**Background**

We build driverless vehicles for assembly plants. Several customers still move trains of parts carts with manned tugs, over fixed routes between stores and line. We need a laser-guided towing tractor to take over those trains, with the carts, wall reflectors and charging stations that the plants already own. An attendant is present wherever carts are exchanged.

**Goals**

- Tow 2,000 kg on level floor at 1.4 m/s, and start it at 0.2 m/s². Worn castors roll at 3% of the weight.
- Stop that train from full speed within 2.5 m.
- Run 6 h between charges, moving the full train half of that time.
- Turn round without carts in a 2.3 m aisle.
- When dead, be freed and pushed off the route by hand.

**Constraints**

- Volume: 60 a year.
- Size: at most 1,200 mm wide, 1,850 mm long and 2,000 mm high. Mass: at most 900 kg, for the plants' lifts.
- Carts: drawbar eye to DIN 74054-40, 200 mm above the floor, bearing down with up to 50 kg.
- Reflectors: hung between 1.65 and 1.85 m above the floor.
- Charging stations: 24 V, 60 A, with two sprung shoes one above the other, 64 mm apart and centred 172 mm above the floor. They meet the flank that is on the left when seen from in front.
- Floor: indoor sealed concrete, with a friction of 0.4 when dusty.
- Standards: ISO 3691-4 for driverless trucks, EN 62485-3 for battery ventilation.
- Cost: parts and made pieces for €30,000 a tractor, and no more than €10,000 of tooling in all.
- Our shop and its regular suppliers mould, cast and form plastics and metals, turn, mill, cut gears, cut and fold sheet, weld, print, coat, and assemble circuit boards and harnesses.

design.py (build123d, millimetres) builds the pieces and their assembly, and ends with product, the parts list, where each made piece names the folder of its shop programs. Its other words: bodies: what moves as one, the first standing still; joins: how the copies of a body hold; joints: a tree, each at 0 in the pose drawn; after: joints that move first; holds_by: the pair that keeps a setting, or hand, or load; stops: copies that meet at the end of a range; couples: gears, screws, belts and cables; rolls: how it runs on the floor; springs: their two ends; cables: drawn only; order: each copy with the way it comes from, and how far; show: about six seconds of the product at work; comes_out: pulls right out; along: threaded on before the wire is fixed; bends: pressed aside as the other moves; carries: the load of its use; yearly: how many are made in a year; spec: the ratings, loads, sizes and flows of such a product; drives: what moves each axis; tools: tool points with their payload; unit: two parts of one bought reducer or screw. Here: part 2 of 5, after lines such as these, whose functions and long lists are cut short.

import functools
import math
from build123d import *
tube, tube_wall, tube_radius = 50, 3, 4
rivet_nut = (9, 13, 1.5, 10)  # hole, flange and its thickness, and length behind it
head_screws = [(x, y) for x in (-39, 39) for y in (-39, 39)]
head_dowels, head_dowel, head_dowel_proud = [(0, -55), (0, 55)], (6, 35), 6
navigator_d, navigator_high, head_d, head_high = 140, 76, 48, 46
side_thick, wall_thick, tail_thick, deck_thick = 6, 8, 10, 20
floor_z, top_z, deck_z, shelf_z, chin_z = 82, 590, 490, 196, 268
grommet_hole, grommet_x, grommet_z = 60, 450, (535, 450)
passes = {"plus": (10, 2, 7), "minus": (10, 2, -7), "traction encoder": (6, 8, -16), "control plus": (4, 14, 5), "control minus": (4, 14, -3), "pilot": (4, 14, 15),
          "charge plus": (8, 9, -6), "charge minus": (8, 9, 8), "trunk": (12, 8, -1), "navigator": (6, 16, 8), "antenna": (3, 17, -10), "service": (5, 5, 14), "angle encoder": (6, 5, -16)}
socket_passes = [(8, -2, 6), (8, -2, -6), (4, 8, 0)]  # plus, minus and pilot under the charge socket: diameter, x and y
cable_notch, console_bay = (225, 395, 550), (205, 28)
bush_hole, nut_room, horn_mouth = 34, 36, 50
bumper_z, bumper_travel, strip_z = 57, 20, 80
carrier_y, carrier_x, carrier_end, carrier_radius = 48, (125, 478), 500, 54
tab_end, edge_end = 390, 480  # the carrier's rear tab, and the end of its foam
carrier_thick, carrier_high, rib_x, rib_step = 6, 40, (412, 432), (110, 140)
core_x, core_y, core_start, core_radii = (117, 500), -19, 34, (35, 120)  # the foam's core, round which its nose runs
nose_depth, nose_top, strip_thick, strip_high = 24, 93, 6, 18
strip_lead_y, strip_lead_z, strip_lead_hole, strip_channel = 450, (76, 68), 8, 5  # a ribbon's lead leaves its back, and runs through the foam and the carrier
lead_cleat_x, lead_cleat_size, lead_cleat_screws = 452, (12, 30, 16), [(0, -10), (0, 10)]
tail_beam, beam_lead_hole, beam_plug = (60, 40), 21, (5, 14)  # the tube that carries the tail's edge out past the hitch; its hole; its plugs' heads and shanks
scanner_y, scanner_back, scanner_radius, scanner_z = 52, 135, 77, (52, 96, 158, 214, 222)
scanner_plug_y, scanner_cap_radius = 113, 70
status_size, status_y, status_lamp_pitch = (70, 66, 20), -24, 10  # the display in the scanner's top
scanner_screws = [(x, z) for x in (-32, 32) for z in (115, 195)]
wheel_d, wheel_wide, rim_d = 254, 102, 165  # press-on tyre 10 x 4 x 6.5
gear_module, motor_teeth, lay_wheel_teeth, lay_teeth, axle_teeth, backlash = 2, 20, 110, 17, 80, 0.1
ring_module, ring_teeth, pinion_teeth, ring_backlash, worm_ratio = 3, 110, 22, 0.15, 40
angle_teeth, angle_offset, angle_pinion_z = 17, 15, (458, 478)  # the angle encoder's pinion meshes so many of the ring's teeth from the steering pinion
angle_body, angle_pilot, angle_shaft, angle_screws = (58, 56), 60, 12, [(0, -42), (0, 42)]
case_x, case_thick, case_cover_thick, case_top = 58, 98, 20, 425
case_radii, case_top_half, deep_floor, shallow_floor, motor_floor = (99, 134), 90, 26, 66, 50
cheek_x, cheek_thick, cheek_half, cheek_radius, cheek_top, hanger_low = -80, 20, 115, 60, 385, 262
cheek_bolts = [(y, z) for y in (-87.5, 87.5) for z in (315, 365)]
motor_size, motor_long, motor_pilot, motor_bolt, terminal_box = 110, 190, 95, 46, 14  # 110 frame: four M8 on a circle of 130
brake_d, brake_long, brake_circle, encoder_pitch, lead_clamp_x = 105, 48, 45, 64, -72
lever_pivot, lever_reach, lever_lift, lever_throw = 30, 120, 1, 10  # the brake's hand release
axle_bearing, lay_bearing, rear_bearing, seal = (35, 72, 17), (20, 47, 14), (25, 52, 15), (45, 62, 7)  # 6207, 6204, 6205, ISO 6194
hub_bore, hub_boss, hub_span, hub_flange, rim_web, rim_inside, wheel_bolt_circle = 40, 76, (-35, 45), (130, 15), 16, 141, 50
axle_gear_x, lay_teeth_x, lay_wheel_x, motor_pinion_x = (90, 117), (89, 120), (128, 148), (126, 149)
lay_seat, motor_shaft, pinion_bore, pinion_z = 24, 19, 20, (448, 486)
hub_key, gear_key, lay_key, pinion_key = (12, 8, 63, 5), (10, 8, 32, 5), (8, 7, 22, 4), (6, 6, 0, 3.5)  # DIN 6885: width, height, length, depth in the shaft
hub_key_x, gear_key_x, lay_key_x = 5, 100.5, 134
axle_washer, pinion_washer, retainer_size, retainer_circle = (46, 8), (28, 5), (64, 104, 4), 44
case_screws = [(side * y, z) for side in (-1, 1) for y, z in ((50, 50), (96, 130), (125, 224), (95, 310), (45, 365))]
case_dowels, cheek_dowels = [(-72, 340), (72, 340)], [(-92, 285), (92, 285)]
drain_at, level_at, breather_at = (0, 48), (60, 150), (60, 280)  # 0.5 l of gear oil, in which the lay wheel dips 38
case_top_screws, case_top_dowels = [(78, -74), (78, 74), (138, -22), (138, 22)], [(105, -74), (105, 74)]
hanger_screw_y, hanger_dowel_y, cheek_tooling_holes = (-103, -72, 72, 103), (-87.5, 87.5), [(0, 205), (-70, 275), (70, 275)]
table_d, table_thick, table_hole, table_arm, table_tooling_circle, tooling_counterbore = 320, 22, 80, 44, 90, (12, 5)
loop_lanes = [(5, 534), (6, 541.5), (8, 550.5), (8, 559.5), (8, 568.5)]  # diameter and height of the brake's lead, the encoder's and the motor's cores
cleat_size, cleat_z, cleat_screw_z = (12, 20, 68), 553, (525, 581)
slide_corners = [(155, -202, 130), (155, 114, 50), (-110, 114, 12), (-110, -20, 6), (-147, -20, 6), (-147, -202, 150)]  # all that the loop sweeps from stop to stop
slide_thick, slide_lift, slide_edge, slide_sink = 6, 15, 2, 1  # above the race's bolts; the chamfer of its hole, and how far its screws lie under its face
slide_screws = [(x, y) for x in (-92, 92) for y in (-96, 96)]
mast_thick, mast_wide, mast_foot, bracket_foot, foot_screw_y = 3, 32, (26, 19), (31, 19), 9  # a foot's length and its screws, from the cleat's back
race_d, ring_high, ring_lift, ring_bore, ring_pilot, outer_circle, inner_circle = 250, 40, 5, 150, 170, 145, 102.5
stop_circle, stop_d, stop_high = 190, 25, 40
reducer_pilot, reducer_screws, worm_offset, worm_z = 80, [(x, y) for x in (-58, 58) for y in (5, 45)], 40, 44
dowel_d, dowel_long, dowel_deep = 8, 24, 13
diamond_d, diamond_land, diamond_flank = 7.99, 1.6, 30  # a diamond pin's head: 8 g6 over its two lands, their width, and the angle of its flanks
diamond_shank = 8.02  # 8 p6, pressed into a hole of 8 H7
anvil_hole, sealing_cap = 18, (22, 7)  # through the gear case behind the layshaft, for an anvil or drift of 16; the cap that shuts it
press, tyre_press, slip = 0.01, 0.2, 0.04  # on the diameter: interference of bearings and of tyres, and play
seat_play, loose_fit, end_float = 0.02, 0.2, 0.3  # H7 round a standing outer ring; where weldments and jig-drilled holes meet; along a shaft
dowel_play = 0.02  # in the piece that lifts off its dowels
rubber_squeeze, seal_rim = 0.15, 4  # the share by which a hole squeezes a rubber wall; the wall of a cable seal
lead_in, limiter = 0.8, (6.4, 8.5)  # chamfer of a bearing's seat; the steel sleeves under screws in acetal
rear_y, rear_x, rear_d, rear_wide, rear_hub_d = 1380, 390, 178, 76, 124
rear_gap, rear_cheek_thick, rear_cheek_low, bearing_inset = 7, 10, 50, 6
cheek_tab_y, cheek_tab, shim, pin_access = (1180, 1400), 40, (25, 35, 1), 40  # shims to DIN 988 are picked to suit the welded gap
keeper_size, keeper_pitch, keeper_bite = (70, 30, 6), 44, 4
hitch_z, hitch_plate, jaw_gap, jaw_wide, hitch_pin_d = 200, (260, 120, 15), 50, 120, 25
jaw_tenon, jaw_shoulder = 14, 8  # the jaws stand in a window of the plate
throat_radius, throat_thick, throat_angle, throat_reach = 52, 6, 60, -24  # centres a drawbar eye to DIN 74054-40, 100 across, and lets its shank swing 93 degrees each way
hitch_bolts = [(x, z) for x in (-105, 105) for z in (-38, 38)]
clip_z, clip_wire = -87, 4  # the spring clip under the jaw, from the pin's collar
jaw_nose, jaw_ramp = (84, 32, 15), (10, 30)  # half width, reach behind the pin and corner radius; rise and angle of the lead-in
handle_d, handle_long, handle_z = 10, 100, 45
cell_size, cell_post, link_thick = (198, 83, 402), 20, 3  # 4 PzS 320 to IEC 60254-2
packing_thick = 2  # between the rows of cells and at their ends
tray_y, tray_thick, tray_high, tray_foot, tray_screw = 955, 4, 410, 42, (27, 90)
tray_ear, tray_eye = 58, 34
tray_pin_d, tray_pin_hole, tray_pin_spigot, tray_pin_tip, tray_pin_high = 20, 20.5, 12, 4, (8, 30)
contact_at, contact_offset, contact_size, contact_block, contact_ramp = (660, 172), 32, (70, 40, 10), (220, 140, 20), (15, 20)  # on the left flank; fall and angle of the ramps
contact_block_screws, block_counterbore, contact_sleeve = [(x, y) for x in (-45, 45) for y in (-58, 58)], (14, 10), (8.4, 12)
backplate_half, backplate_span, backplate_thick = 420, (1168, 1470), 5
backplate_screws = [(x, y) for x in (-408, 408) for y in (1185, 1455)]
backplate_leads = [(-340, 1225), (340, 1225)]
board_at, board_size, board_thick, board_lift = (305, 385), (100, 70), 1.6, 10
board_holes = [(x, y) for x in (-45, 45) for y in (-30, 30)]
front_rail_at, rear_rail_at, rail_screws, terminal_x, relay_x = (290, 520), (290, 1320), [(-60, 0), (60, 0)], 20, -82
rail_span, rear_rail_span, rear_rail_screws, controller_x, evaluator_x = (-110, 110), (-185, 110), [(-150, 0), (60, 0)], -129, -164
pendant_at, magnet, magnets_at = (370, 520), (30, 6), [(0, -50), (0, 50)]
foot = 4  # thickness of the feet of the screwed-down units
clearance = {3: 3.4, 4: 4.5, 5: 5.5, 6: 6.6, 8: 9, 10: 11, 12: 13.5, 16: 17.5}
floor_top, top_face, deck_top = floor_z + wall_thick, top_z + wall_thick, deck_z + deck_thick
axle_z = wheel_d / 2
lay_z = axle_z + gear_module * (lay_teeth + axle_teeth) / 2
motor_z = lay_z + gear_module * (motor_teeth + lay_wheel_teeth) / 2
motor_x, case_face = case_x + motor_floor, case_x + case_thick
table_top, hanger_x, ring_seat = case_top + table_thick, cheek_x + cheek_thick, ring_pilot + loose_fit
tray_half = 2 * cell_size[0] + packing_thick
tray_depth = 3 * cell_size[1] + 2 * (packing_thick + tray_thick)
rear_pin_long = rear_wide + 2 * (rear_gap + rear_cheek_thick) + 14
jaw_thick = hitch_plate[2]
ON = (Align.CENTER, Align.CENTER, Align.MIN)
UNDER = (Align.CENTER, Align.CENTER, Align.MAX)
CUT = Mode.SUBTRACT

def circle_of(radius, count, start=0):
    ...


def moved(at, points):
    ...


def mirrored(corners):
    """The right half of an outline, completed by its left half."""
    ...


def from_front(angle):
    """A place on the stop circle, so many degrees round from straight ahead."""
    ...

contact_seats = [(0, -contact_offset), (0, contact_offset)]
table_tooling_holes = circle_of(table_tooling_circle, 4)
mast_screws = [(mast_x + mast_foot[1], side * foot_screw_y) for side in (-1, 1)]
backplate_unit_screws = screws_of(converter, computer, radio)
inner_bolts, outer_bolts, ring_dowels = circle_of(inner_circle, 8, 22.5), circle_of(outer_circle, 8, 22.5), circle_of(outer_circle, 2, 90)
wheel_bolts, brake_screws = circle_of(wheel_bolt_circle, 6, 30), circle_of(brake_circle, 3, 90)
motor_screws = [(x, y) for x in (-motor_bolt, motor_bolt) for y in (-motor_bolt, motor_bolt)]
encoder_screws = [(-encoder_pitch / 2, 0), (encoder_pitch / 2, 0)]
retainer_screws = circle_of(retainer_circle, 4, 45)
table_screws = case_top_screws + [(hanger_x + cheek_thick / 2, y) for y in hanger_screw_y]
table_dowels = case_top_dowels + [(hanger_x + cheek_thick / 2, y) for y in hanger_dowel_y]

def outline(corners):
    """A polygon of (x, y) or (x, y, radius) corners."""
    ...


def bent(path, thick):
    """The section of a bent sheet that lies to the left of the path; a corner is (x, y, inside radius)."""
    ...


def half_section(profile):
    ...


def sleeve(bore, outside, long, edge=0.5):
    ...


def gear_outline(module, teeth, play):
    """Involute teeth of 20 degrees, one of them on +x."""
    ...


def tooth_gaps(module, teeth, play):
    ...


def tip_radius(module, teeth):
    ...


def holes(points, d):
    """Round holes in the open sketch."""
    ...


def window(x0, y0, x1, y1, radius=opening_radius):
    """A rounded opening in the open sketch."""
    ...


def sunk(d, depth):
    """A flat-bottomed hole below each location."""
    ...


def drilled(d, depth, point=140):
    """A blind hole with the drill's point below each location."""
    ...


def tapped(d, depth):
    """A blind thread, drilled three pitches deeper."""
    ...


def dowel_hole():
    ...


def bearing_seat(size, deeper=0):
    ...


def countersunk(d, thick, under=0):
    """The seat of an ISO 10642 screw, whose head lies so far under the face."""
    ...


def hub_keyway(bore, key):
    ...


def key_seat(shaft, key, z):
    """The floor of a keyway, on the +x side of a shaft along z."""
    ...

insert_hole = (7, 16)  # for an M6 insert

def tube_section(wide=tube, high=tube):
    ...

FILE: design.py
# ======== Steered drive unit. In the pieces that lie across the tractor, z runs along the axle and y is the height
def case_outline():
    """Two circles round the wheels, joined by tangents, and a flat top."""
    small, large = case_radii
    lean = math.asin((large - small) / (lay_z - axle_z))
    rise = math.atan2(case_top - lay_z, case_top_half) - math.acos(large / math.hypot(case_top - lay_z, case_top_half))
    low = (small * math.cos(lean), axle_z - small * math.sin(lean))
    middle = (large * math.cos(lean), lay_z - large * math.sin(lean))
    high = (large * math.cos(rise), lay_z + large * math.sin(rise))
    with BuildSketch() as sketch:
        with BuildLine():
            RadiusArc((0, axle_z - small), low, -small)
            Line(low, middle)
            RadiusArc(middle, high, -large)
            Polyline(high, (case_top_half, case_top), (0, case_top))
            mirror(about=Plane.YZ)
        make_face()
    return sketch.sketch


deep_rooms = [(axle_z, tip_radius(gear_module, axle_teeth) + 3), (lay_z, 30)]
shallow_rooms = [deep_rooms[0], (lay_z, tip_radius(gear_module, lay_wheel_teeth) + 4), (motor_z, 28)]
motor_room, motor_room_radius, motor_pilot_deep, motor_shaft_hole = motor_size + 6, 12, 4, 48  # the pinion passes through
bearing_relief, case_thread, motor_thread, table_thread, retainer_thread = (40, 1.5), (6, 18), (8, 19), (10, 24), (5, 11)


def make_gear_case():
    with BuildPart() as case:
        extrude(case_outline(), case_thick)
        for rooms, floor in ((deep_rooms, deep_floor), (shallow_rooms, shallow_floor)):
            for z, radius in rooms:
                with Locations((0, z, case_thick)):
                    sunk(2 * radius, case_thick - floor)
        with Locations((0, axle_z, deep_floor)):
            bearing_seat(axle_bearing)
            sunk(seal[1], deep_floor)
            with Locations(*retainer_screws):
                tapped(*retainer_thread)
        with Locations((0, lay_z, deep_floor)):
            bearing_seat(lay_bearing)
            sunk(bearing_relief[0], lay_bearing[2] + bearing_relief[1])
        with Locations(Pos(0, lay_z, 0) * Rot(180, 0, 0)):
            sunk(anvil_hole, deep_floor)
            sunk(*sealing_cap)
            Cone(sealing_cap[0] / 2 - lead_in, sealing_cap[0] / 2 + lead_in, 2 * lead_in, align=UNDER, mode=CUT)
        with BuildSketch():
            with Locations((0, motor_z)):
                RectangleRounded(motor_room, motor_room, motor_room_radius)
        extrude(amount=motor_floor, mode=CUT)
        with Locations(Pos(0, motor_z, motor_floor) * Rot(180, 0, 0)):
            sunk(motor_pilot, motor_pilot_deep)
            sunk(motor_shaft_hole, shallow_floor - motor_floor)
            with Locations(*motor_screws):
                tapped(*motor_thread)
        with Locations(*[(y, z, case_thick) for y, z in case_screws]):
            tapped(*case_thread)
        with Locations(*[(y, z, case_thick) for y, z in case_dowels]):
            dowel_hole()
        with Locations(*[Plane((y, case_top, x - case_x), z_dir=(0, 1, 0)) for x, y in case_top_screws]):
            tapped(*table_thread)
        with Locations(*[Plane((y, case_top, x - case_x), z_dir=(0, 1, 0)) for x, y in case_top_dowels]):
            dowel_hole()
    return case.part


def make_case_cover():
    with BuildPart() as cover:
        with BuildSketch():
            add(case_outline())
            holes(case_screws, clearance[6])
            holes(case_dowels, dowel_d + dowel_play)
            holes([drain_at, level_at, breather_at], 10)  # M10
        extrude(amount=case_cover_thick)
        with Locations(Pos(0, lay_z, 0) * Rot(180, 0, 0)):
            bearing_seat(lay_bearing, end_float)
            sunk(bearing_relief[0], lay_bearing[2] + bearing_relief[1])
    return cover.part


def make_retainer():
    """Holds the axle's locating bearing in the gear case."""
    with BuildPart() as retainer:
        with BuildSketch():
            Circle(retainer_size[1] / 2)
            holes([(0, 0)], retainer_size[0])
        extrude(amount=-retainer_size[2])
        with Locations(*retainer_screws):
            countersunk(5, retainer_size[2])
    return retainer.part


motor_notch, bearing_float = motor_size / 2 + 5, 1


def hanger_outline(top=case_top):
    return outline(mirrored([(cheek_half, hanger_low, 15), (cheek_half, top), (motor_notch, top), (motor_notch, motor_z - motor_notch, 15)]))


def make_hanger():
    """Hangs from the turntable, clear above the tyre, and carries the cheek."""
    with BuildPart() as hanger:
        with BuildSketch():
            add(hanger_outline())
            holes(cheek_bolts, 12)
            holes(cheek_tooling_holes[1:], clearance[6])
        extrude(amount=cheek_thick)
        with Locations(*[Plane((y, case_top, cheek_thick / 2), z_dir=(0, 1, 0)) for y in hanger_screw_y]):
            tapped(*table_thread)
        with Locations(*[Plane((y, case_top, cheek_thick / 2), z_dir=(0, 1, 0)) for y in hanger_dowel_y]):
            dowel_hole()
        with Locations(*[Pos(y, z) * Rot(180, 0, 0) for y, z in cheek_dowels]):
            dowel_hole()
    return hanger.part


def make_fork_cheek():
    """Comes off sideways, so that the tyre is changed with the unit in place; two dowels bring its bearing back in line."""
    with BuildPart() as cheek:
        with BuildSketch():
            add(outline(mirrored([(cheek_radius, axle_z - cheek_radius, 52), (cheek_radius, axle_z + 60, 60), (cheek_half, motor_z - 80, 60), (cheek_half, cheek_top, 10),
                                  (motor_notch, cheek_top, 10), (motor_notch, motor_z - motor_notch, 15)])))
            holes(cheek_bolts, clearance[12])
            holes(cheek_tooling_holes, clearance[6])
            holes(cheek_dowels, dowel_d + dowel_play)
        extrude(amount=cheek_thick)
        with Locations((0, axle_z, cheek_thick)):
            bearing_seat(axle_bearing, bearing_float)
            sunk(seal[1], cheek_thick)
    return cheek.part


table_counterbore, mast_thread = (17.5, 11), (5, 11)  # for ISO 4762 M10


def turntable_outline():
    with BuildSketch() as sketch:
        Circle(table_d / 2)
        with Locations((0, -stop_circle / 2)):
            SlotCenterToCenter(stop_circle, table_arm, rotation=90)  # the arm that carries the dog
        holes([(0, 0)], table_hole)
    return sketch.sketch


def make_turntable():
    with BuildPart() as table:
        with BuildSketch():
            add(turntable_outline())
            holes([from_front(0)], clearance[12])
            holes(outer_bolts, 12)
            holes(table_screws, clearance[10])
            holes(table_dowels, dowel_d + dowel_play)
            holes(ring_dowels, dowel_d)
            holes(table_tooling_holes, clearance[6])
        extrude(amount=-table_thick)
        with Locations(*table_screws):
            sunk(*table_counterbore)
        with Locations(*mast_screws):
            tapped(*mast_thread)
        with Locations(*table_tooling_holes), Locations(Pos(), Pos(0, 0, -table_thick) * Rot(180, 0, 0)):
            drilled(*tooling_counterbore, 118)  # the holding screws lie under the face mill
    return table.part


def cleat_angle(base, path, screw_x):
    """A bent strip that stands at the height of base, with its cleat on the plane x = 0."""
    with BuildPart() as angle:
        extrude(Plane.XZ * bent(path, mast_thick), mast_wide / 2, both=True)
        with Locations(*[(screw_x, side * foot_screw_y, mast_thick) for side in (-1, 1)]):
            sunk(clearance[5], mast_thick)
        with Locations(*[Plane((0, 0, z - base), z_dir=(1, 0, 0)) for z in cleat_screw_z]):
            sunk(4, mast_thick)
    return angle.part


cleat_top = cleat_z + cleat_size[2] / 2


def make_cable_mast():
    """Turns with the fork, and holds the inner end of the cables' loop above the deck."""
    return cleat_angle(table_top, [(-mast_thick, cleat_top - table_top), (-mast_thick, 0, mast_thick), (mast_foot[0], 0)], mast_foot[1])


def make_cable_bracket():
    """Holds the loop's outer end on the deck."""
    return cleat_angle(deck_top, [(-bracket_foot[0], 0), (0, 0, mast_thick), (0, cleat_top - deck_top)], -bracket_foot[1])


def slide_outline():
    with BuildSketch() as sketch:
        add(outline(slide_corners))
        holes([(0, 0)], ring_bore)  # the mast turns in it
    return sketch.sketch


def make_slide_plate():
    """The cables' loop stands on it and slides, clear of the race's bolts."""
    with BuildPart() as plate:
        extrude(slide_outline(), slide_thick, dir=(0, 0, -1))
        Cone(ring_bore / 2 - slide_edge, ring_bore / 2 + slide_edge, 2 * slide_edge, align=UNDER, mode=CUT)
        with Locations(*slide_screws):
            countersunk(5, slide_thick, slide_sink)
    return plate.part


stop_post_profile = [(0, 0), (stop_d / 2, 0, 0.5), (stop_d / 2, stop_high, 1), (0, stop_high)]
stop_post_thread = (12, 24)


def make_stop_post():
    with BuildPart() as post:
        revolve(half_section(stop_post_profile), Axis.Z)
        with Locations(Rot(180, 0, 0)):
            tapped(*stop_post_thread)
    return post.part


collar_end, cheek_bearing_x = case_x + deep_floor - axle_bearing[2], hanger_x - axle_bearing[2]
axle_ends, axle_thread = (cheek_bearing_x + 1, axle_gear_x[1] - 1), (10, 24)
axle_journal, run_out = axle_bearing[0] + press, 8  # the gear's keyway runs out of the end
axle_profile = [(0, axle_ends[0]), (axle_journal / 2, axle_ends[0], 1), (axle_journal / 2, hub_span[0] + 1), (hub_bore / 2 - slip / 2, hub_span[0] + 1, 1), (hub_bore / 2 - slip / 2, hub_span[1]),
                (seal[0] / 2, hub_span[1], 0.5), (seal[0] / 2, collar_end, 1), (axle_journal / 2, collar_end), (axle_journal / 2, case_x + deep_floor),
                (axle_bearing[0] / 2 - slip / 2, case_x + deep_floor + 1), (axle_bearing[0] / 2 - slip / 2, axle_ends[1], 1), (0, axle_ends[1])]


def make_axle():
    with BuildPart() as axle:
        revolve(half_section(axle_profile), Axis.Z)
        with BuildSketch(key_seat(hub_bore, hub_key, hub_key_x)):
            SlotOverall(hub_key[2], hub_key[0])
        with BuildSketch(key_seat(axle_bearing[0], gear_key, gear_key_x + run_out / 2)):
            SlotOverall(gear_key[2] + run_out, gear_key[0])
        extrude(amount=10, mode=CUT)
        with Locations(Pos(0, 0, axle_ends[1]), Pos(0, 0, axle_ends[0]) * Rot(180, 0, 0)):
            tapped(*axle_thread)
    return axle.part


wheel_hub_profile = [(hub_bore / 2, hub_span[0], 1), (hub_boss / 2 - slip / 2, hub_span[0], 1), (hub_boss / 2 - slip / 2, rim_web / 2), (hub_flange[0] / 2, rim_web / 2, 1),
                     (hub_flange[0] / 2, rim_web / 2 + hub_flange[1], 1), (hub_boss / 2, rim_web / 2 + hub_flange[1]), (hub_boss / 2, hub_span[1], 1), (hub_bore / 2, hub_span[1], 1)]


def make_wheel_hub():
    with BuildPart() as hub:
        revolve(half_section(wheel_hub_profile), Axis.Z)
        hub_keyway(hub_bore, hub_key)
        with Locations(*wheel_bolts):
            Hole(5)
    return hub.part


wheel_rim_profile = [(hub_boss / 2, -rim_web / 2, 1), (rim_inside / 2, -rim_web / 2), (rim_inside / 2, -wheel_wide / 2, 1), ((rim_d + tyre_press) / 2, -wheel_wide / 2, 1.5),
                     ((rim_d + tyre_press) / 2, wheel_wide / 2, 1.5), (rim_inside / 2, wheel_wide / 2, 1), (rim_inside / 2, rim_web / 2), (hub_boss / 2, rim_web / 2, 1)]


def make_wheel_rim():
    with BuildPart() as rim:
        revolve(half_section(wheel_rim_profile), Axis.Z)
        with Locations(*wheel_bolts):
            Hole(clearance[10] / 2)
    return rim.part


def gear_blank(bore, tip, span, hub=None):
    """A wheel's turned profile; hub is (diameter, where it begins)."""
    start = [(bore / 2, hub[1], 0.5), (hub[0] / 2, hub[1], 0.5), (hub[0] / 2, span[0])] if hub else [(bore / 2, span[0], 0.5)]
    return start + [(tip, span[0], 0.5), (tip, span[1], 0.5), (bore / 2, span[1], 0.5)]


axle_gear_profile = gear_blank(axle_bearing[0], tip_radius(gear_module, axle_teeth), axle_gear_x, (46, case_x + deep_floor))
lay_wheel_profile = gear_blank(lay_seat, tip_radius(gear_module, lay_wheel_teeth), lay_wheel_x, (46, lay_teeth_x[1]))
motor_pinion_profile = gear_blank(motor_shaft, tip_radius(gear_module, motor_teeth), motor_pinion_x)
steering_pinion_profile = gear_blank(pinion_bore, tip_radius(ring_module, pinion_teeth), (0, pinion_z[1] - pinion_z[0]))
lay_wheel_holes = (circle_of(62, 6, 30), 25)  # to lighten it


def make_axle_gear():
    with BuildPart() as gear:
        revolve(half_section(axle_gear_profile), Axis.Z)
        extrude(tooth_gaps(gear_module, axle_teeth, backlash), case_face, mode=CUT)
        hub_keyway(axle_bearing[0], gear_key)
    return gear.part


def make_lay_wheel():
    with BuildPart() as wheel:
        revolve(half_section(lay_wheel_profile), Axis.Z)
        extrude(tooth_gaps(gear_module, lay_wheel_teeth, backlash), case_face, mode=CUT)
        hub_keyway(lay_seat, lay_key)
        with Locations(*lay_wheel_holes[0]):
            Hole(lay_wheel_holes[1] / 2)
    return wheel.part


def make_motor_pinion():
    with BuildPart() as pinion:
        revolve(half_section(motor_pinion_profile), Axis.Z)
        extrude(tooth_gaps(gear_module, motor_teeth, backlash), case_face, mode=CUT)
        hub_keyway(motor_shaft, pinion_key)
    return pinion.part


def make_steering_pinion():
    with BuildPart() as pinion:
        revolve(half_section(steering_pinion_profile), Axis.Z)
        extrude(tooth_gaps(ring_module, pinion_teeth, ring_backlash), ring_high, mode=CUT)
        hub_keyway(pinion_bore, pinion_key)
    return pinion.part


lay_ends = (case_x + deep_floor - lay_bearing[2], case_face + lay_bearing[2])
lay_journal, lay_seat_end = lay_bearing[0] + press, lay_wheel_x[1] - 0.5
layshaft_profile = [(0, lay_ends[0]), (lay_journal / 2, lay_ends[0], 1), (lay_journal / 2, case_x + deep_floor), (14, case_x + deep_floor), (14, lay_teeth_x[0]),
                    (tip_radius(gear_module, lay_teeth), lay_teeth_x[0], 0.5), (tip_radius(gear_module, lay_teeth), lay_teeth_x[1], 0.5), (lay_seat / 2 - slip / 2, lay_teeth_x[1]),
                    (lay_seat / 2 - slip / 2, lay_seat_end, 0.5), (lay_journal / 2, lay_seat_end), (lay_journal / 2, lay_ends[1], 1), (0, lay_ends[1])]


def make_layshaft():
    with BuildPart() as shaft:
        revolve(half_section(layshaft_profile), Axis.Z)
        extrude(tooth_gaps(gear_module, lay_teeth, backlash), case_face, mode=CUT)
        with BuildSketch(key_seat(lay_seat, lay_key, lay_key_x)):
            SlotOverall(lay_key[2], lay_key[0])
        extrude(amount=10, mode=CUT)
    return shaft.part


axle_spacer_profile = sleeve(axle_bearing[0] + 0.2, 46, hub_span[0] - hanger_x)
lay_spacer_profile = sleeve(lay_bearing[0] + 0.2, 28, case_face - lay_wheel_x[1], 0.3)


def make_axle_spacer():
    with BuildPart() as spacer:
        revolve(half_section(axle_spacer_profile), Axis.Z)
    return spacer.part


def make_lay_spacer():
    with BuildPart() as spacer:
        revolve(half_section(lay_spacer_profile), Axis.Z)
    return spacer.part


def end_washer(d, size):
    """A washer that draws a hub onto its shaft, countersunk for an ISO 10642 screw."""
    outside, thick = size
    return [(clearance[d] / 2, 0), (outside / 2, 0, 0.3), (outside / 2, thick, 1), (1.12 * d, thick), (clearance[d] / 2, thick - 1.12 * d + clearance[d] / 2)]


axle_washer_profile, pinion_washer_profile = end_washer(10, axle_washer), end_washer(6, pinion_washer)


def make_axle_washer():
    with BuildPart() as washer:
        revolve(half_section(axle_washer_profile), Axis.Z)
    return washer.part


def make_pinion_washer():
    with BuildPart() as washer:
        revolve(half_section(pinion_washer_profile), Axis.Z)
    return washer.part


# ======== Rear wheels
circlip_groove = (55, 2.15)  # DIN 472 for a bore of 52
rear_bore, rear_seat = rear_bearing[1] - press, rear_hub_d + tyre_press
rear_hub_profile = [(rear_bore / 2, 0, lead_in), (rear_seat / 2, 0, 1.5), (rear_seat / 2, rear_wide, 1.5), (22, rear_wide, 0.5), (22, rear_wide - bearing_inset), (rear_bore / 2, rear_wide - bearing_inset)]
spacer_long = rear_wide - 2 * (bearing_inset + rear_bearing[2])
outer_spacer_profile = sleeve(44, rear_bearing[1] - 0.2, spacer_long)
inner_spacer_profile = sleeve(rear_bearing[0] + 0.2, 33, spacer_long, 0.3)
side_spacer_profile = sleeve(rear_bearing[0] + 0.2, 33, rear_gap + bearing_inset - end_float - shim[2], 0.3)
rear_pin_profile = [(0, 0), (rear_bearing[0] / 2 - slip / 2, 0, 1), (rear_bearing[0] / 2 - slip / 2, rear_pin_long, 1), (0, rear_pin_long)]
keeper_slot = (14 - keeper_size[2] - 0.2, 14)


def make_rear_hub():
    with BuildPart() as hub:
        revolve(half_section(rear_hub_profile), Axis.Z)
        with Locations((0, 0, bearing_inset)):
            sunk(*circlip_groove)
    return hub.part


def make_outer_spacer():
    with BuildPart() as spacer:
        revolve(half_section(outer_spacer_profile), Axis.Z)
    return spacer.part


def make_inner_spacer():
    with BuildPart() as spacer:
        revolve(half_section(inner_spacer_profile), Axis.Z)
    return spacer.part


def make_side_spacer():
    with BuildPart() as spacer:
        revolve(half_section(side_spacer_profile), Axis.Z)
    return spacer.part


def make_rear_pin():
    with BuildPart() as pin:
        revolve(half_section(rear_pin_profile), Axis.Z)
        with Locations((0, rear_bearing[0] / 2 - keeper_bite, keeper_slot[0])):
            Box(30, 10, keeper_slot[1] - keeper_slot[0], align=(Align.CENTER, Align.MIN, Align.MIN), mode=CUT)
    return pin.part


def make_keeper():
    with BuildPart() as keeper:
        with BuildSketch():
            RectangleRounded(*keeper_size[:2], 4)
            holes([(-keeper_pitch / 2, 0), (keeper_pitch / 2, 0)], clearance[8])
        extrude(amount=keeper_size[2])
    return keeper.part


# ======== Hitch
def make_hitch_plate():
    with BuildPart() as plate:
        with BuildSketch():
            RectangleRounded(*hitch_plate[:2], 12)
            holes(hitch_bolts, clearance[16])
            Rectangle(jaw_wide + 2 * loose_fit, jaw_gap + 2 * (jaw_thick + loose_fit), mode=CUT)
        extrude(amount=hitch_plate[2])
    return plate.part


def jaw_outline():
    half, root = jaw_wide / 2, -throat_radius - throat_thick
    with BuildSketch() as sketch:
        add(outline(mirrored([(half, root), (half, root + jaw_tenon), (half + jaw_shoulder, root + jaw_tenon), jaw_nose])))
        holes([(0, 0)], hitch_pin_d + 1)
    return sketch.sketch


jaw_ramp_plane = Plane((0, jaw_nose[1], jaw_thick - jaw_ramp[0]), x_dir=(1, 0, 0), z_dir=(0, math.sin(math.radians(jaw_ramp[1])), math.cos(math.radians(jaw_ramp[1]))))


def make_hitch_jaw():
    with BuildPart() as jaw:
        extrude(jaw_outline(), jaw_thick, dir=(0, 0, 1))
        split(bisect_by=jaw_ramp_plane, keep=Keep.BOTTOM)
    return jaw.part


def make_hitch_throat():
    apex = -throat_radius / math.sin(math.radians(throat_angle))
    mouth = (throat_reach - apex) * math.tan(math.radians(throat_angle))
    with BuildPart() as throat:
        extrude(bent([(mouth, throat_reach), (0, apex, throat_radius), (-mouth, throat_reach)], throat_thick), jaw_gap / 2, both=True)
    return throat.part


hitch_pin_tip = -(jaw_gap + 2 * jaw_thick + 25)
hitch_pin_profile = [(0, hitch_pin_tip), (8, hitch_pin_tip), (hitch_pin_d / 2, hitch_pin_tip + 12), (hitch_pin_d / 2, 0), (20, 0, 0.5), (20, 10, 2), (12, 10), (12, handle_z + 15, 2), (0, handle_z + 15)]


def make_hitch_pin():
    with BuildPart() as pin:
        revolve(half_section(hitch_pin_profile), Axis.Z)
        with Locations(Plane((0, 0, handle_z), z_dir=(1, 0, 0))):
            Hole(handle_d / 2)
        with Locations(Plane((0, 0, clip_z), z_dir=(1, 0, 0))):
            Hole((clip_wire + 0.5) / 2)
    return pin.part


# ======== Battery tray, charging contacts and the electrics' own pieces
def make_tray_side():
    with BuildPart() as tray:
        extrude(Plane.YZ * bent([(-tray_depth / 2, tray_high), (-tray_depth / 2, 0, tray_thick), (0, 0)], tray_thick), tray_half, both=True)
    return tray.part


def make_tray_end():
    with BuildPart() as end:
        extrude(Plane.XZ * bent([(0, tray_high + tray_ear), (0, 0, tray_thick), (tray_foot, 0)], tray_thick), tray_depth / 2, both=True)
        with Locations(Plane((0, 0, tray_high + tray_ear - 32), z_dir=(-1, 0, 0))):
            sunk(tray_eye, tray_thick)  # for the crane's hook
        with Locations(*[(tray_screw[0], y, tray_thick) for y in (-tray_screw[1], tray_screw[1])]):
            sunk(clearance[8], tray_thick)
        with Locations((tray_screw[0], 0, tray_thick)):
            sunk(tray_pin_hole, tray_thick)
    return end.part


def packing_sheet(long):
    """Pushed down last, beside the cells, so that they can't shift."""
    with BuildPart() as sheet:
        Box(long, cell_size[2], packing_thick, align=(Align.CENTER, Align.MIN, Align.CENTER))
    return sheet.part


def make_row_packing():
    return packing_sheet(4 * cell_size[0])


def make_end_packing():
    return packing_sheet(tray_depth - 4 * tray_thick)  # stands between the tray's bends


contact_radius, contact_seat = 8, (contact_size[0] + 0.8, contact_size[1] + 0.8)
contact_ramps = [Plane((side * contact_block[0] / 2, 0, -contact_ramp[0]), x_dir=(0, 1, 0), z_dir=(side * math.sin(math.radians(contact_ramp[1])), 0, math.cos(math.radians(contact_ramp[1])))) for side in (-1, 1)]


def make_contact_block():
    """The charger's sprung shoes ride up either ramp onto the flush pads; the screws lie well below the face."""
    with BuildPart() as block:
        Box(*contact_block, align=UNDER)
        for ramp in contact_ramps:
            split(bisect_by=ramp, keep=Keep.BOTTOM)
        with BuildSketch():
            with Locations(*contact_seats):
                RectangleRounded(*contact_seat, contact_radius)
        extrude(amount=-contact_size[2], mode=CUT)
        with Locations(*contact_seats):
            Hole(contact_sleeve[1] / 2)
        with Locations(*contact_block_screws):
            CounterBoreHole(limiter[1] / 2, block_counterbore[0] / 2, block_counterbore[1])
    return block.part


def make_charging_contact():
    with BuildPart() as contact:
        with BuildSketch():
            RectangleRounded(*contact_size[:2], contact_radius)
        extrude(amount=-contact_size[2])
        countersunk(8, contact_size[2])
    return contact.part


def make_backplate():
    with BuildPart() as plate:
        with BuildSketch():
            add(outline(mirrored([(backplate_half, y, 6) for y in backplate_span])))
            holes(backplate_screws, clearance[6])
            holes(backplate_leads, grommet_hole)
            holes(backplate_unit_screws + moved(rear_rail_at, rear_rail_screws), 5)
        extrude(amount=backplate_thick)
    return plate.part


def make_io_board():
    with BuildPart() as board:
        with BuildSketch():
            Rectangle(*board_size)
            holes(board_holes, 3.2)
        extrude(amount=board_thick)
    return board.part


# ======== Standard parts
def socket(af, top, depth):
    return Plane.XY.offset(top - depth) * Face(Wire.make_polygon(circle_of(af / math.sqrt(3), 6)))


def make_cap_screw(d, long):
    head, key = {3: (5.5, 2.5), 5: (8.5, 4), 6: (10, 5), 8: (13, 6), 10: (16, 8), 12: (18, 10)}[d]
    with BuildPart() as screw:
        revolve(half_section([(0, -long), (d / 2, -long, 0.5), (d / 2, 0), (head / 2, 0), (head / 2, d, d / 10), (0, d)]), Axis.Z)
        extrude(socket(key, d, 0.55 * d), d, mode=CUT)
    return screw.part


def make_button_screw(d, long):
    head, high, key = {3: (5.7, 1.65, 2), 4: (7.6, 2.2, 2.5), 5: (9.5, 2.75, 3), 6: (10.5, 3.3, 4)}[d]
    with BuildPart() as screw:
        revolve(half_section([(0, -long), (d / 2, -long, 0.5), (d / 2, 0), (head / 2, 0), (head / 2, 0.2 * high), (0.41 * head, 0.65 * high), (0.24 * head, high), (0, high)]), Axis.Z)
        extrude(socket(key, high, 0.6 * high), d, mode=CUT)
    return screw.part


def make_countersunk_screw(d, long):
    with BuildPart() as screw:
        revolve(half_section([(0, -long), (d / 2, -long, 0.6), (d / 2, -0.62 * d), (1.12 * d, 0), (0, 0)]), Axis.Z)
        extrude(socket({5: 3, 6: 4, 8: 5, 10: 6}[d], 0, 0.4 * d), d, mode=CUT)
    return screw.part


def make_set_screw(d, long):
    with BuildPart() as screw:
        revolve(half_section([(0, -long), (d / 2, -long, 0.6), (d / 2, 0), (0, 0)]), Axis.Z)
        extrude(socket(d / 2, 0, 0.65 * d), d, mode=CUT)
    return screw.part


def make_hex_bolt(d, long):
    af, high = {8: (13, 5.3), 10: (16, 6.4), 16: (24, 10)}[d]
    with BuildPart() as bolt:
        revolve(half_section([(0, -long), (d / 2, -long, 0.6), (d / 2, 0), (0, 0)]), Axis.Z)
        extrude(socket(af, 0, 0), high)
    return bolt.part


def make_nut(d, af, high, collar=0):
    with BuildPart() as nut:
        extrude(socket(af, 0, 0), high)
        if collar:
            Cylinder(0.46 * af, high + collar, align=ON)
        Hole(d / 2)
    return nut.part


def make_ring(bore, outside, long, edge=0.3):
    with BuildPart() as ring:
        revolve(half_section(sleeve(bore, outside, long, edge)), Axis.Z)
    return ring.part


def make_insert():
    with BuildPart() as insert:
        Cylinder(insert_hole[0] / 2, 12, align=UNDER)
        Hole(3)
    return insert.part


def make_magnet():
    with BuildPart() as disc:
        Cylinder(magnet[0] / 2, magnet[1], align=ON)
    return disc.part


def make_pin(d, long):
    with BuildPart() as pin:
        revolve(half_section([(0, 0), (d / 2, 0, d / 10), (d / 2, long, d / 10), (0, long)]), Axis.Z)
    return pin.part


def make_diamond_pin():
    """The second dowel of a pair: its upper half is relieved along x, toward the first, so that it only clocks the piece."""
    half_land = diamond_land / 2
    land_y = math.sqrt((diamond_d / 2) ** 2 - half_land ** 2)
    waist = half_land + land_y * math.tan(math.radians(diamond_flank))
    with BuildPart() as pin:
        revolve(half_section([(0, 0), (diamond_shank / 2, 0, lead_in), (diamond_shank / 2, dowel_long / 2), (diamond_d / 2, dowel_long / 2), (diamond_d / 2, dowel_long, lead_in), (0, dowel_long)]), Axis.Z)
        with BuildSketch(Plane.XY.offset(dowel_long)):
            Circle(dowel_d)
            add(outline(mirrored([(half_land, -dowel_d), (half_land, -land_y), (waist, 0), (half_land, land_y), (half_land, dowel_d)])), mode=CUT)
        extrude(amount=-dowel_long / 2, mode=CUT)
    return pin.part


def make_sealing_cap():
    """A rubber-coated steel cup, shut at z = 0."""
    d, long = sealing_cap
    wall = 1.5
    with BuildPart() as cap:
        revolve(half_section([(0, 0), (d / 2, 0, 0.3), (d / 2, long, 0.5), (d / 2 - wall, long), (d / 2 - wall, wall), (0, wall)]), Axis.Z)
    return cap.part


def make_inner_ring(size):
    bore, outside, wide = size
    return make_ring(bore, bore + 0.32 * (outside - bore), wide)


def make_outer_ring(size):
    bore, outside, wide = size
    return make_ring(bore + 0.32 * (outside - bore) + 0.06, outside, wide)


def make_axle_bearing(outer):
    """One ring of the 6207; the row of balls is drawn as a bead on the inner one."""
    bore, outside, wide = axle_bearing
    pitch, ball = (bore + outside) / 4, 11.1
    with BuildPart() as ring:
        revolve(half_section(sleeve(2 * pitch + 0.6 * ball, outside, wide) if outer else sleeve(bore, 2 * pitch - 0.6 * ball, wide)), Axis.Z)
        with Locations((0, 0, wide / 2)):
            Torus(pitch, ball / 2 + 0.03 * outer, mode=CUT if outer else Mode.ADD)
        if outer:
            for z in (0.5, wide - 1.5):
                revolve(half_section([(pitch - 0.3 * ball + 0.05, z), (pitch + 0.4 * ball, z), (pitch + 0.4 * ball, z + 1), (pitch - 0.3 * ball + 0.05, z + 1)]), Axis.Z)  # seals
    return ring.part


def make_key(key, square_end=False):
    with BuildPart() as bar:
        with BuildSketch():
            SlotOverall(key[2], key[0])
            if square_end:
                Rectangle(key[2] / 2, key[0], align=(Align.MIN, Align.CENTER))
        extrude(amount=key[1])
    return bar.part


def make_circlip():
    with BuildPart() as clip:
        with BuildSketch():
            Circle(circlip_groove[0] / 2)
            holes([(-1, 0)], 47)
            with Locations((25, 0)):
                Rectangle(10, 12, mode=CUT)
        extrude(amount=-2)
    return clip.part


def make_grommet(hole, wall):
    neck = hole / 2
    with BuildPart() as grommet:
        revolve(half_section([(0.8 * neck, -3, 1), (neck + 2, -3, 1), (neck + 2, 0), (neck, 0), (neck, wall), (neck + 2, wall), (neck + 2, wall + 3, 1), (0.8 * neck, wall + 3, 1)]), Axis.Z)
    return grommet.part

def make_bush(hole, long, wall=2, squeeze=0):
    neck = hole / 2 + squeeze * wall
    with BuildPart() as bush:
        revolve(half_section([(neck - wall, -1.5, 0.5), (neck + wall, -1.5), (neck + wall, 0), (neck, 0), (neck, long, 0.5), (neck - wall, long, 0.5)]), Axis.Z)
    return bush.part


def make_wall_seal(side, *cables):
    """Its rim snaps into a wall, and its membrane closes round each of its cables."""
    neck = grommet_hole / 2 + rubber_squeeze * seal_rim
    hollow = [(neck - seal_rim, wall_thick + 3), (neck - seal_rim, 0), (0, 0)]
    with BuildPart() as plate:
        revolve(half_section([(0, -3), (neck + 2, -3, 1), (neck + 2, 0), (neck, 0), (neck, wall_thick), (neck + 2, wall_thick), (neck + 2, wall_thick + 3, 1), *hollow]), Axis.Z)
        for d, out, up in (passes[name] for name in cables):
            with Locations((side * out, up)):
                Hole(d / 2)
    return plate.part


def make_socket_seal():
    """Seals on its ribs, in the top plate's hole, and stops short of the socket's foot."""
    neck, rib = bush_hole / 2, 1
    ribs = [corner for z in (1, 3.5) for corner in ((neck, z), (neck + rib, z + 0.5), (neck + rib, z + 1), (neck, z + 2))]
    with BuildPart() as plug:
        revolve(half_section([(0, -3), (neck + 2, -3, 1), (neck + 2, 0), (neck, 0), *ribs, (neck - 0.5, 6), (0, 6)]), Axis.Z)
        for d, x, y in socket_passes:
            with Locations((x, y)):
                Hole(d / 2)
    return plug.part


def make_gland():
    with BuildPart() as gland:
        revolve(half_section([(0, -8), (6, -8), (6, 5.5), (8.4, 5.5), (8.4, 16), (7.9, 17.2), (6, 22), (0, 22)]), Axis.Z)
        extrude(socket(15, 0, 0), 3.5)
        Hole(3.3)
    return gland.part


def make_beam_plug():
    (wide, high), (head, shank) = tail_beam, beam_plug
    with BuildPart() as plug:
        with BuildSketch():
            RectangleRounded(wide, high, tube_radius)
        extrude(amount=head)
        chamfer(plug.edges().group_by(Axis.Z)[-1], 2)
        extrude(tube_section(wide - 2 * tube_wall, high - 2 * tube_wall), -shank)
    return plug.part


def make_lead_cleat():
    high = lead_cleat_size[2]
    with BuildPart() as cleat:
        Box(*lead_cleat_size, align=ON)
        with Locations(Plane((0, 0, high / 2), z_dir=(1, 0, 0))):
            Hole(2)
        with Locations(*lead_cleat_screws):
            Hole(2)
            Cylinder(clearance[4] / 2, high / 2, align=ON, mode=CUT)  # only the upper half is threaded
    return cleat.part


def make_edge_trim():
    with BuildPart() as trim:
        extrude(Plane.YZ * outline(mirrored([(wall_thick / 2, 0), (wall_thick / 2, -10), (wall_thick / 2 + 2, -10), (wall_thick / 2 + 2, 2, 3)])), (cable_notch[1] - cable_notch[0]) / 2 - 13, both=True)
    return trim.part


def make_lead_clamp():
    with BuildPart() as clamp:
        with BuildSketch(Plane.YZ):
            add(outline(mirrored([(22, 0), (22, 13, 3)])))
            window(-20, 2, 20, 11.5, 2)
        extrude(amount=5, both=True)
    return clamp.part


def make_cleat():
    with BuildPart() as cleat:
        Box(*cleat_size, align=(Align.MIN, Align.CENTER, Align.CENTER))
        for d, z in loop_lanes:
            with Locations(Plane((cleat_size[0] / 2, 0, z - cleat_z), z_dir=(0, 1, 0))):
                Hole(d / 2)
        with Locations(*[Plane((0, 0, z - cleat_z), z_dir=(1, 0, 0)) for z in cleat_screw_z]):
            Hole(clearance[4] / 2)
    return cleat.part


def make_breather():
    with BuildPart() as plug:
        add(make_hex_bolt(10, 10))
        revolve(half_section([(0, 6), (5, 6), (5, 9), (8, 9), (8, 15, 2), (0, 15)]), Axis.Z)
    return plug.part


lanyard_tab = (18, 1.5)  # from the screw to the wire's end, and thickness


def make_lanyard_tab():
    with BuildPart() as tab:
        with BuildSketch():
            with Locations((0, -lanyard_tab[0] / 2)):
                SlotCenterToCenter(lanyard_tab[0], 13, rotation=90)
            holes([(0, 0)], clearance[6])
        extrude(amount=lanyard_tab[1])
        with Locations((0, -lanyard_tab[0], 0)):
            Cylinder(4, 7, align=ON)  # the swaged end
    return tab.part


def make_rivet_nut():
    hole, flange, thick, long = rivet_nut
    with BuildPart() as nut:
        revolve(half_section([(3, -thick), (flange / 2, -thick, 0.3), (flange / 2, 0), (hole / 2, 0), (hole / 2, long, 0.5), (3, long)]), Axis.Z)
    return nut.part


def make_pin_clip():
    with BuildPart() as clip:
        with BuildLine() as wire:
            FilletPolyline((-24, 0), (52, 0), (52, 18), (34, 18), (16, 7), (0, 17.2), (-15, 7.3), (-24, 14), radius=7)
        with BuildSketch(Plane.YZ.offset(-24)):
            Circle(clip_wire / 2)
        sweep(path=wire.line)
    return clip.part


def make_standoff(d, af, long, stud, deep):
    with BuildPart() as standoff:
        extrude(socket(af, 0, 0), long)
        Cylinder(d / 2, stud, align=UNDER)
        with Locations((0, 0, long)):
            sunk(d, deep)
    return standoff.part


def make_tyre(bore, outside, wide):
    """A press-on band: polyurethane on a steel ring."""
    with BuildPart() as tyre:
        revolve(Plane.XZ * outline([(bore / 2, -wide / 2), (bore / 2 + 6, -wide / 2), (outside / 2, 4 - wide / 2, 5), (outside / 2, wide / 2 - 4, 5), (bore / 2 + 6, wide / 2), (bore / 2, wide / 2)]), Axis.Z)
    return tyre.part


# ======== Bought parts of the drives
def shaft_key(shaft, span, wide=6, proud=2.5):
    """The key that comes with a motor's shaft."""
    with Locations((0, 0, span[0])):
        Box(shaft / 2 + proud, wide, span[1] - span[0], align=(Align.MIN, Align.CENTER, Align.MIN))


def make_traction_motor():
    with BuildPart() as motor:
        with BuildSketch():
            RectangleRounded(motor_size, motor_size, 10)
            holes(motor_screws, clearance[8])
        extrude(amount=-12)
        with BuildSketch():
            RegularPolygon(motor_size / 2, 8, major_radius=False, rotation=22.5)
        extrude(amount=-motor_long)
        Cylinder((motor_pilot - slip) / 2, 3.5, align=ON)
        with Locations(Plane((0, motor_size / 2, -motor_x), z_dir=(0, 1, 0))):
            Box(40, 40, terminal_box, align=ON)  # terminal box, on the steering axis
        Hole(12.55)
        with Locations((0, 0, -25)):
            sunk(61, motor_long - 45)  # the stator's bore
        with Locations(Pos(0, 0, -motor_long) * Rot(180, 0, 0)), Locations(*[(x, -y) for x, y in brake_screws]):
            sunk(5, 10)
    return motor.part


shaft_shoulder, shaft_end, brake_end = motor_pinion_x[0] - motor_x, motor_pinion_x[1] - motor_x - 0.5, -motor_long - brake_long


def make_traction_rotor():
    with BuildPart() as rotor:
        revolve(half_section([(0, brake_end - 22), (5, brake_end - 22, 0.5), (5, brake_end + 4), (7.5, brake_end + 4, 0.5), (7.5, -motor_long), (12.5, -motor_long), (12.5, 20.2 - motor_long), (30, 20.2 - motor_long),
                              (30, -25.2), (12.5, -25.2), (12.5, shaft_shoulder), (motor_shaft / 2, shaft_shoulder), (motor_shaft / 2, shaft_end, 0.5), (0, shaft_end)]), Axis.Z)
        shaft_key(motor_shaft, (shaft_shoulder + 2, shaft_end - 2))
        with Locations((0, 0, shaft_end)):
            sunk(6, 18)
    return rotor.part


def make_brake():
    with BuildPart() as brake:
        revolve(half_section([(14, 0), (brake_d / 2, 0, 1), (brake_d / 2, -17), (brake_d / 2 - 2, -17), (brake_d / 2 - 2, -20), (brake_d / 2, -20), (brake_d / 2, -brake_long, 2),
                              (8, -brake_long), (8, -15), (36, -15), (36, -5), (14, -5)]), Axis.Z)
        with Locations((10, 56, -30)):
            Box(14, 20, 16)  # the coil's plug
        with Locations(*brake_screws):
            Hole(clearance[5] / 2)
        with Locations(Pos(0, 0, -brake_long) * Rot(180, 0, 0)), Locations(*encoder_screws):
            sunk(3, 8)
        with Locations(*[Plane((side * (brake_d / 2 - 1), 0, -lever_pivot), z_dir=(side, 0, 0)) for side in (-1, 1)]):
            Cylinder(4, 7, align=ON)  # the hand release's pivots
    return brake.part


def make_brake_lever():
    """Pushed down, it draws the armature off the disc and latches, so that a dead tractor can be pushed."""
    inner, low = brake_d / 2 + lever_lift, brake_d / 2 + 3.5
    with BuildPart() as lever:
        extrude(Plane.XY.offset(-lever_pivot) * bent(mirrored([(-inner, 10), (-inner, -low, 9)])[::-1], 4), 9, both=True)
        with Locations((0, -low - 4, -lever_pivot)):
            Box(16, 4, lever_reach - lever_pivot, align=(Align.CENTER, Align.MIN, Align.MAX))
        with Locations((0, -low - 2, -lever_reach)):
            Cylinder(9, 30, align=ON)  # grip
        with Locations(Plane((0, 0, -lever_pivot), z_dir=(1, 0, 0))):
            Hole(4.03)
    return lever.part


def make_brake_disc():
    with BuildPart() as disc:
        revolve(half_section([(7.5, 0, 0.3), (12, 0), (12, -5.2), (35, -5.2), (35, -14.8), (7.5, -14.8, 0.3)]), Axis.Z)
    return disc.part


def make_encoder():
    with BuildPart() as encoder:
        revolve(half_section([(5.5, 0), (36, 0), (36, -3), (28, -3), (28, -30, 2), (0, -30), (0, -24), (22, -24), (22, -8), (5.5, -8)]), Axis.Z)
        with Locations(*encoder_screws):
            Hole(clearance[3] / 2)
    return encoder.part


def make_encoder_disc():
    with BuildPart() as disc:
        revolve(half_section([(5, -9, 0.3), (8, -9), (8, -16), (20, -16), (20, -18), (5, -18)]), Axis.Z)
    return disc.part


def make_slewing_gear():
    with BuildPart() as ring:
        extrude(Rot(0, 0, 90) * gear_outline(ring_module, ring_teeth, ring_backlash), ring_high, dir=(0, 0, 1))
        Hole(race_d / 2 + 0.05)
        with Locations(*[(x, y, ring_high) for x, y in outer_bolts]):
            CounterBoreHole(clearance[12] / 2, 10, 13)
        with Locations(Rot(180, 0, 0)), Locations(*ring_dowels):
            sunk(dowel_d + loose_fit, 14)
    return ring.part


def make_slewing_race():
    top = ring_lift + ring_high
    with BuildPart() as race:
        revolve(half_section([(ring_bore / 2, ring_lift, 2), (race_d / 2, ring_lift, 1), (race_d / 2, top, 1), ((ring_pilot - slip) / 2, top), ((ring_pilot - slip) / 2, top + 5, 1), (ring_bore / 2, top + 5, 2)]), Axis.Z)
        with Locations(*[(x, y, top) for x, y in inner_bolts]):
            sunk(12, 24)
    return race.part


worm_axis = Plane((0, -worm_offset, worm_z), x_dir=(0, 1, 0), z_dir=(1, 0, 0))
crank_end = (12, 10, 76)  # the worm's free end, for the hand crank: its shaft, its hexagon, and its reach from the reducer's middle
reducer_face, steering_motor_screws = 65, circle_of(35, 4, 45)  # 60 frame: pilot 50, four M5 on a circle of 70


def make_reducer():
    with BuildPart() as reducer:
        with BuildSketch():
            with Locations((0, 4)):
                RectangleRounded(140, 108, 10)
            holes(reducer_screws, clearance[8])
        extrude(amount=10)
        Cylinder(44, 76, align=ON)
        Cylinder((reducer_pilot - slip) / 2, 6, align=UNDER)
        with Locations(worm_axis):
            Cylinder(26, 110)
            with Locations((0, 0, reducer_face)):
                Box(60, 60, 10, align=UNDER)
                sunk(25, 110)
                sunk(crank_end[0] + 0.1, 2 * reducer_face)  # the worm's free end comes out here
                sunk(50, 4)
                with Locations(*steering_motor_screws):
                    sunk(5, 10)
        with Locations((0, 0, worm_z)):
            Cylinder(29, 18.4, mode=CUT)
        with Locations((0, 0, 71)):
            sunk(25.1, 80)
    return reducer.part


def make_worm():
    with BuildPart() as worm:
        revolve(half_section([(0, -56), (crank_end[0] / 2, -56), (crank_end[0] / 2, -44.9), (12.45, -44.9, 1), (12.45, -30), (12, -30), (12, 30), (12.45, 30), (12.45, 60, 1), (7, 60, 0.5), (7, 34), (0, 34)]), Axis.Z)
        extrude(socket(crank_end[1], -crank_end[2], 0), crank_end[2] - 50)
        with Locations((0, 0, 34)):
            Box(9.3, 5, 26, align=(Align.MIN, Align.CENTER, Align.MIN), mode=CUT)
    return worm.part


output_shoulder, output_end = pinion_z[1] - deck_top, pinion_z[0] - deck_top + 0.5


def make_worm_wheel():
    with BuildPart() as wheel:
        revolve(half_section([(0, output_end), (pinion_bore / 2, output_end, 0.5), (pinion_bore / 2, output_shoulder), (12.5, output_shoulder), (12.5, worm_z - 9), (27.5, worm_z - 9), (27.5, worm_z + 9), (12.5, worm_z + 9), (12.5, 70), (0, 70)]), Axis.Z)
        shaft_key(pinion_bore, (output_end + 3, output_shoulder - 3))
        with Locations(Pos(0, 0, output_end) * Rot(180, 0, 0)):
            sunk(6, 18)
    return wheel.part


def make_steering_motor():
    with BuildPart() as motor:
        with BuildSketch():
            RectangleRounded(60, 60, 4)
            holes(steering_motor_screws, clearance[5])
        extrude(amount=-8)
        with BuildSketch():
            RegularPolygon(30, 8, major_radius=False, rotation=22.5)
        extrude(amount=-100)
        Cylinder(27, 128, align=UNDER)  # the absolute encoder's cover
        Cylinder(25 - slip / 2, 3, align=ON)
        with Locations((32, 0, -85), (30, 0, -114)):
            Box(16, 18, 18)  # power and encoder sockets
        with Locations((0, 0, 3)):
            sunk(15.1, 110)
        with Locations((0, 0, -14)):
            sunk(31, 76)
    return motor.part


def make_steering_rotor():
    with BuildPart() as rotor:
        revolve(half_section([(0, -105), (7.5, -105), (7.5, -89.8), (15, -89.8), (15, -14.2), (7.5, -14.2), (7.5, 5), (7, 5), (7, 30, 0.5), (0, 30)]), Axis.Z)
        shaft_key(14, (8, 28), 5, 2)
    return rotor.part


angle_neck, angle_socket = 6 + deck_thick, (39, 14)  # the bearing's neck under the flange; reach and height of the socket


def make_angle_encoder():
    d, high = angle_body
    with BuildPart() as encoder:
        with BuildSketch():
            Circle(angle_pilot / 2 + 5)
            SlotOverall(100, 20, rotation=90)
            holes(angle_screws, clearance[5])
        extrude(amount=foot)
        revolve(half_section([(0, -angle_neck), (15, -angle_neck, 1), (15, -8), ((angle_pilot - slip) / 2, -8, 1), ((angle_pilot - slip) / 2, 0), (d / 2, 0), (d / 2, high, 2), (0, high)]), Axis.Z)
        with Locations(Plane((0, 0, angle_socket[1]), z_dir=(1, 0, 0))):
            Cylinder(7, angle_socket[0], align=ON)
        with Locations((0, 0, 20)):
            sunk(angle_shaft + 0.1, 20 + angle_neck)
            sunk(20.1, 10.2)
    return encoder.part


def make_angle_pinion():
    low, high = (z - deck_top for z in angle_pinion_z)
    with BuildPart() as pinion:
        extrude(Plane.XY.offset(low) * gear_outline(ring_module, angle_teeth, ring_backlash), high - low, dir=(0, 0, 1))
        revolve(half_section([(0, high), (angle_shaft / 2, high), (angle_shaft / 2, 9.9), (10, 9.9), (10, 19.9), (0, 19.9)]), Axis.Z)
    return pinion.part


def make_limit_switch():
    with BuildPart() as switch:
        revolve(half_section([(0, -deck_thick), (6, -deck_thick, 0.5), (6, 24), (4.5, 24), (4.5, 32), (0, 32)]), Axis.Z)
    return switch.part


# ======== Bought sensors, lamps and controls
def make_safety_scanner():
    low, base_top, window_top, barrel_top, top = scanner_z
    depth = scanner_back - scanner_y
    with BuildPart() as scanner:
        revolve(half_section([(0, low), (scanner_radius - 3, low, 3), (scanner_radius - 3, base_top - 10), (58, base_top), (0, base_top)]), Axis.Z)
        revolve(half_section([(0, window_top), (scanner_radius - 4, window_top, 3), (scanner_radius, barrel_top, 4), (0, barrel_top)]), Axis.Z)
        extrude(Plane.XY.offset(low) * outline(mirrored([(scanner_radius, 26, 4), (scanner_radius, depth, 6)])), top - low)
        with Locations((0, scanner_plug_y - scanner_y, top)):
            Cylinder(11, 14, align=ON)  # system plug
        with Locations(*[Plane((x, depth, z), z_dir=(0, 1, 0)) for x, z in scanner_screws]):
            sunk(6, 11)
    return scanner.part


def make_scanner_window():
    with BuildPart() as screen:
        revolve(half_section([(0, scanner_z[1]), (50, scanner_z[1]), (66, scanner_z[2]), (0, scanner_z[2])]), Axis.Z)
        split(bisect_by=Plane.XZ.offset(-26))
    return screen.part


def make_scanner_cap():
    with BuildPart() as cap:
        revolve(Plane.XZ * outline([(0, scanner_z[3]), (scanner_cap_radius, scanner_z[3]), (scanner_cap_radius, scanner_z[4], 4), (0, scanner_z[4])]), Axis.Z)
        split(bisect_by=Plane.XZ.offset(-26))
        with BuildSketch(Plane.XY.offset(scanner_z[4])), Locations((0, status_y)):
            RectangleRounded(*status_size)
        extrude(amount=-1.5, mode=CUT)
    return cap.part


def make_scanner_display():
    with BuildPart() as display:
        with BuildSketch(Plane.XY.offset(scanner_z[4] - 1.5)), Locations((0, status_y)):
            RectangleRounded(*status_size)
        extrude(amount=1)
        with Locations((0, status_y + 6, scanner_z[4] - 0.5)):
            Box(36, 24, 0.4, align=UNDER, mode=CUT)  # the digit's window
        with Locations((0, status_y - 22, scanner_z[4] - 0.5)), GridLocations(status_lamp_pitch, 1, 5, 1):
            Cylinder(3, 0.5, align=ON)  # lamps
    return display.part


def make_navigator():
    with BuildPart() as scanner:
        revolve(Plane.XZ * outline([(0, 0), (navigator_d / 2, 0), (navigator_d / 2 - 3, navigator_high, 7), (0, navigator_high)]), Axis.Z)
        with Locations((0, 0, navigator_high)):
            sunk(20.1, 42)
        with Locations(Rot(180, 0, 0)), Locations(*head_screws):
            sunk(6, 15)
        with BuildSketch():
            with Locations(head_dowels[0]):
                Circle((head_dowel[0] + dowel_play) / 2)
            with Locations(head_dowels[1]):
                SlotCenterToCenter(2, head_dowel[0] + dowel_play, rotation=90)  # the second dowel only clocks it
        extrude(amount=head_dowel_proud + 1, mode=CUT)
    return scanner.part


def make_laser_head():
    with BuildPart() as head:
        revolve(Plane.XZ * outline([(0, -40), (10, -40), (10, 0.5), (head_d / 2, 0.5), (head_d / 2 - 1, head_high, 4), (0, head_high)]), Axis.Z)
        with Locations(Plane((0, head_d / 2, head_high / 2), z_dir=(0, 1, 0))):
            sunk(26, 6)  # the beam's window
    return head.part


def make_antenna():
    with BuildPart() as antenna:
        revolve(Plane.XZ * outline([(0, -8), (3, -8), (3, 0), (4, 0), (4, 5), (5.5, 7), (5.5, 21, 4), (0, 21)]), Axis.Z)
    return antenna.part


core_corners = [(core_x[0], core_start), (core_x[0], core_y, core_radii[0]), (core_x[1], core_y, core_radii[1]), (core_x[1], edge_end)]
edge_low, edge_top = bumper_z - carrier_high / 2, floor_z - 2
strip_lead = [(x, strip_lead_y, z) for x, z in zip((core_x[1] + nose_depth, carrier_x[1]), strip_lead_z)]


def edge_sweep(section):
    """A section, given outward from the foam's core and upward, carried round the core."""
    with BuildLine() as path:
        FilletPolyline(*[corner[:2] for corner in core_corners], radius=core_radii)
    return Solid.sweep((Plane((*core_corners[0], 0), x_dir=(-1, 0, 0), z_dir=(0, 1, 0)) * section).face(), path.wire())


def strip_section(back):
    return outline([(back, -strip_high / 2), (back + strip_thick, 1 - strip_high / 2, 6), (back + strip_thick, strip_high / 2 - 1, 6), (back, strip_high / 2)])


def make_safety_edge():
    """The strip on its nose leads the scanner and the meter by more than the bumper's stroke."""
    with BuildPart() as edge:
        with BuildSketch(Plane.XY.offset(edge_low)):
            add(outline(core_corners + [(carrier_x[1], edge_end), (carrier_x[1], carrier_y, carrier_radius), (core_x[0], carrier_y)]))
        extrude(amount=edge_top - edge_low)
        add(edge_sweep(outline([(0, edge_low), (nose_depth, strip_z - strip_high, 20), (nose_depth, nose_top, 3), (0, nose_top, 6)])))
        with Locations(Plane(strip_lead[1], z_dir=Vector(strip_lead[0]) - Vector(strip_lead[1]))):
            Hole(strip_channel / 2, 2 * nose_depth + strip_thick)  # the way of the ribbon's lead
    return edge.part


def make_left_safety_edge():
    return mirror(make_safety_edge(), Plane.YZ)
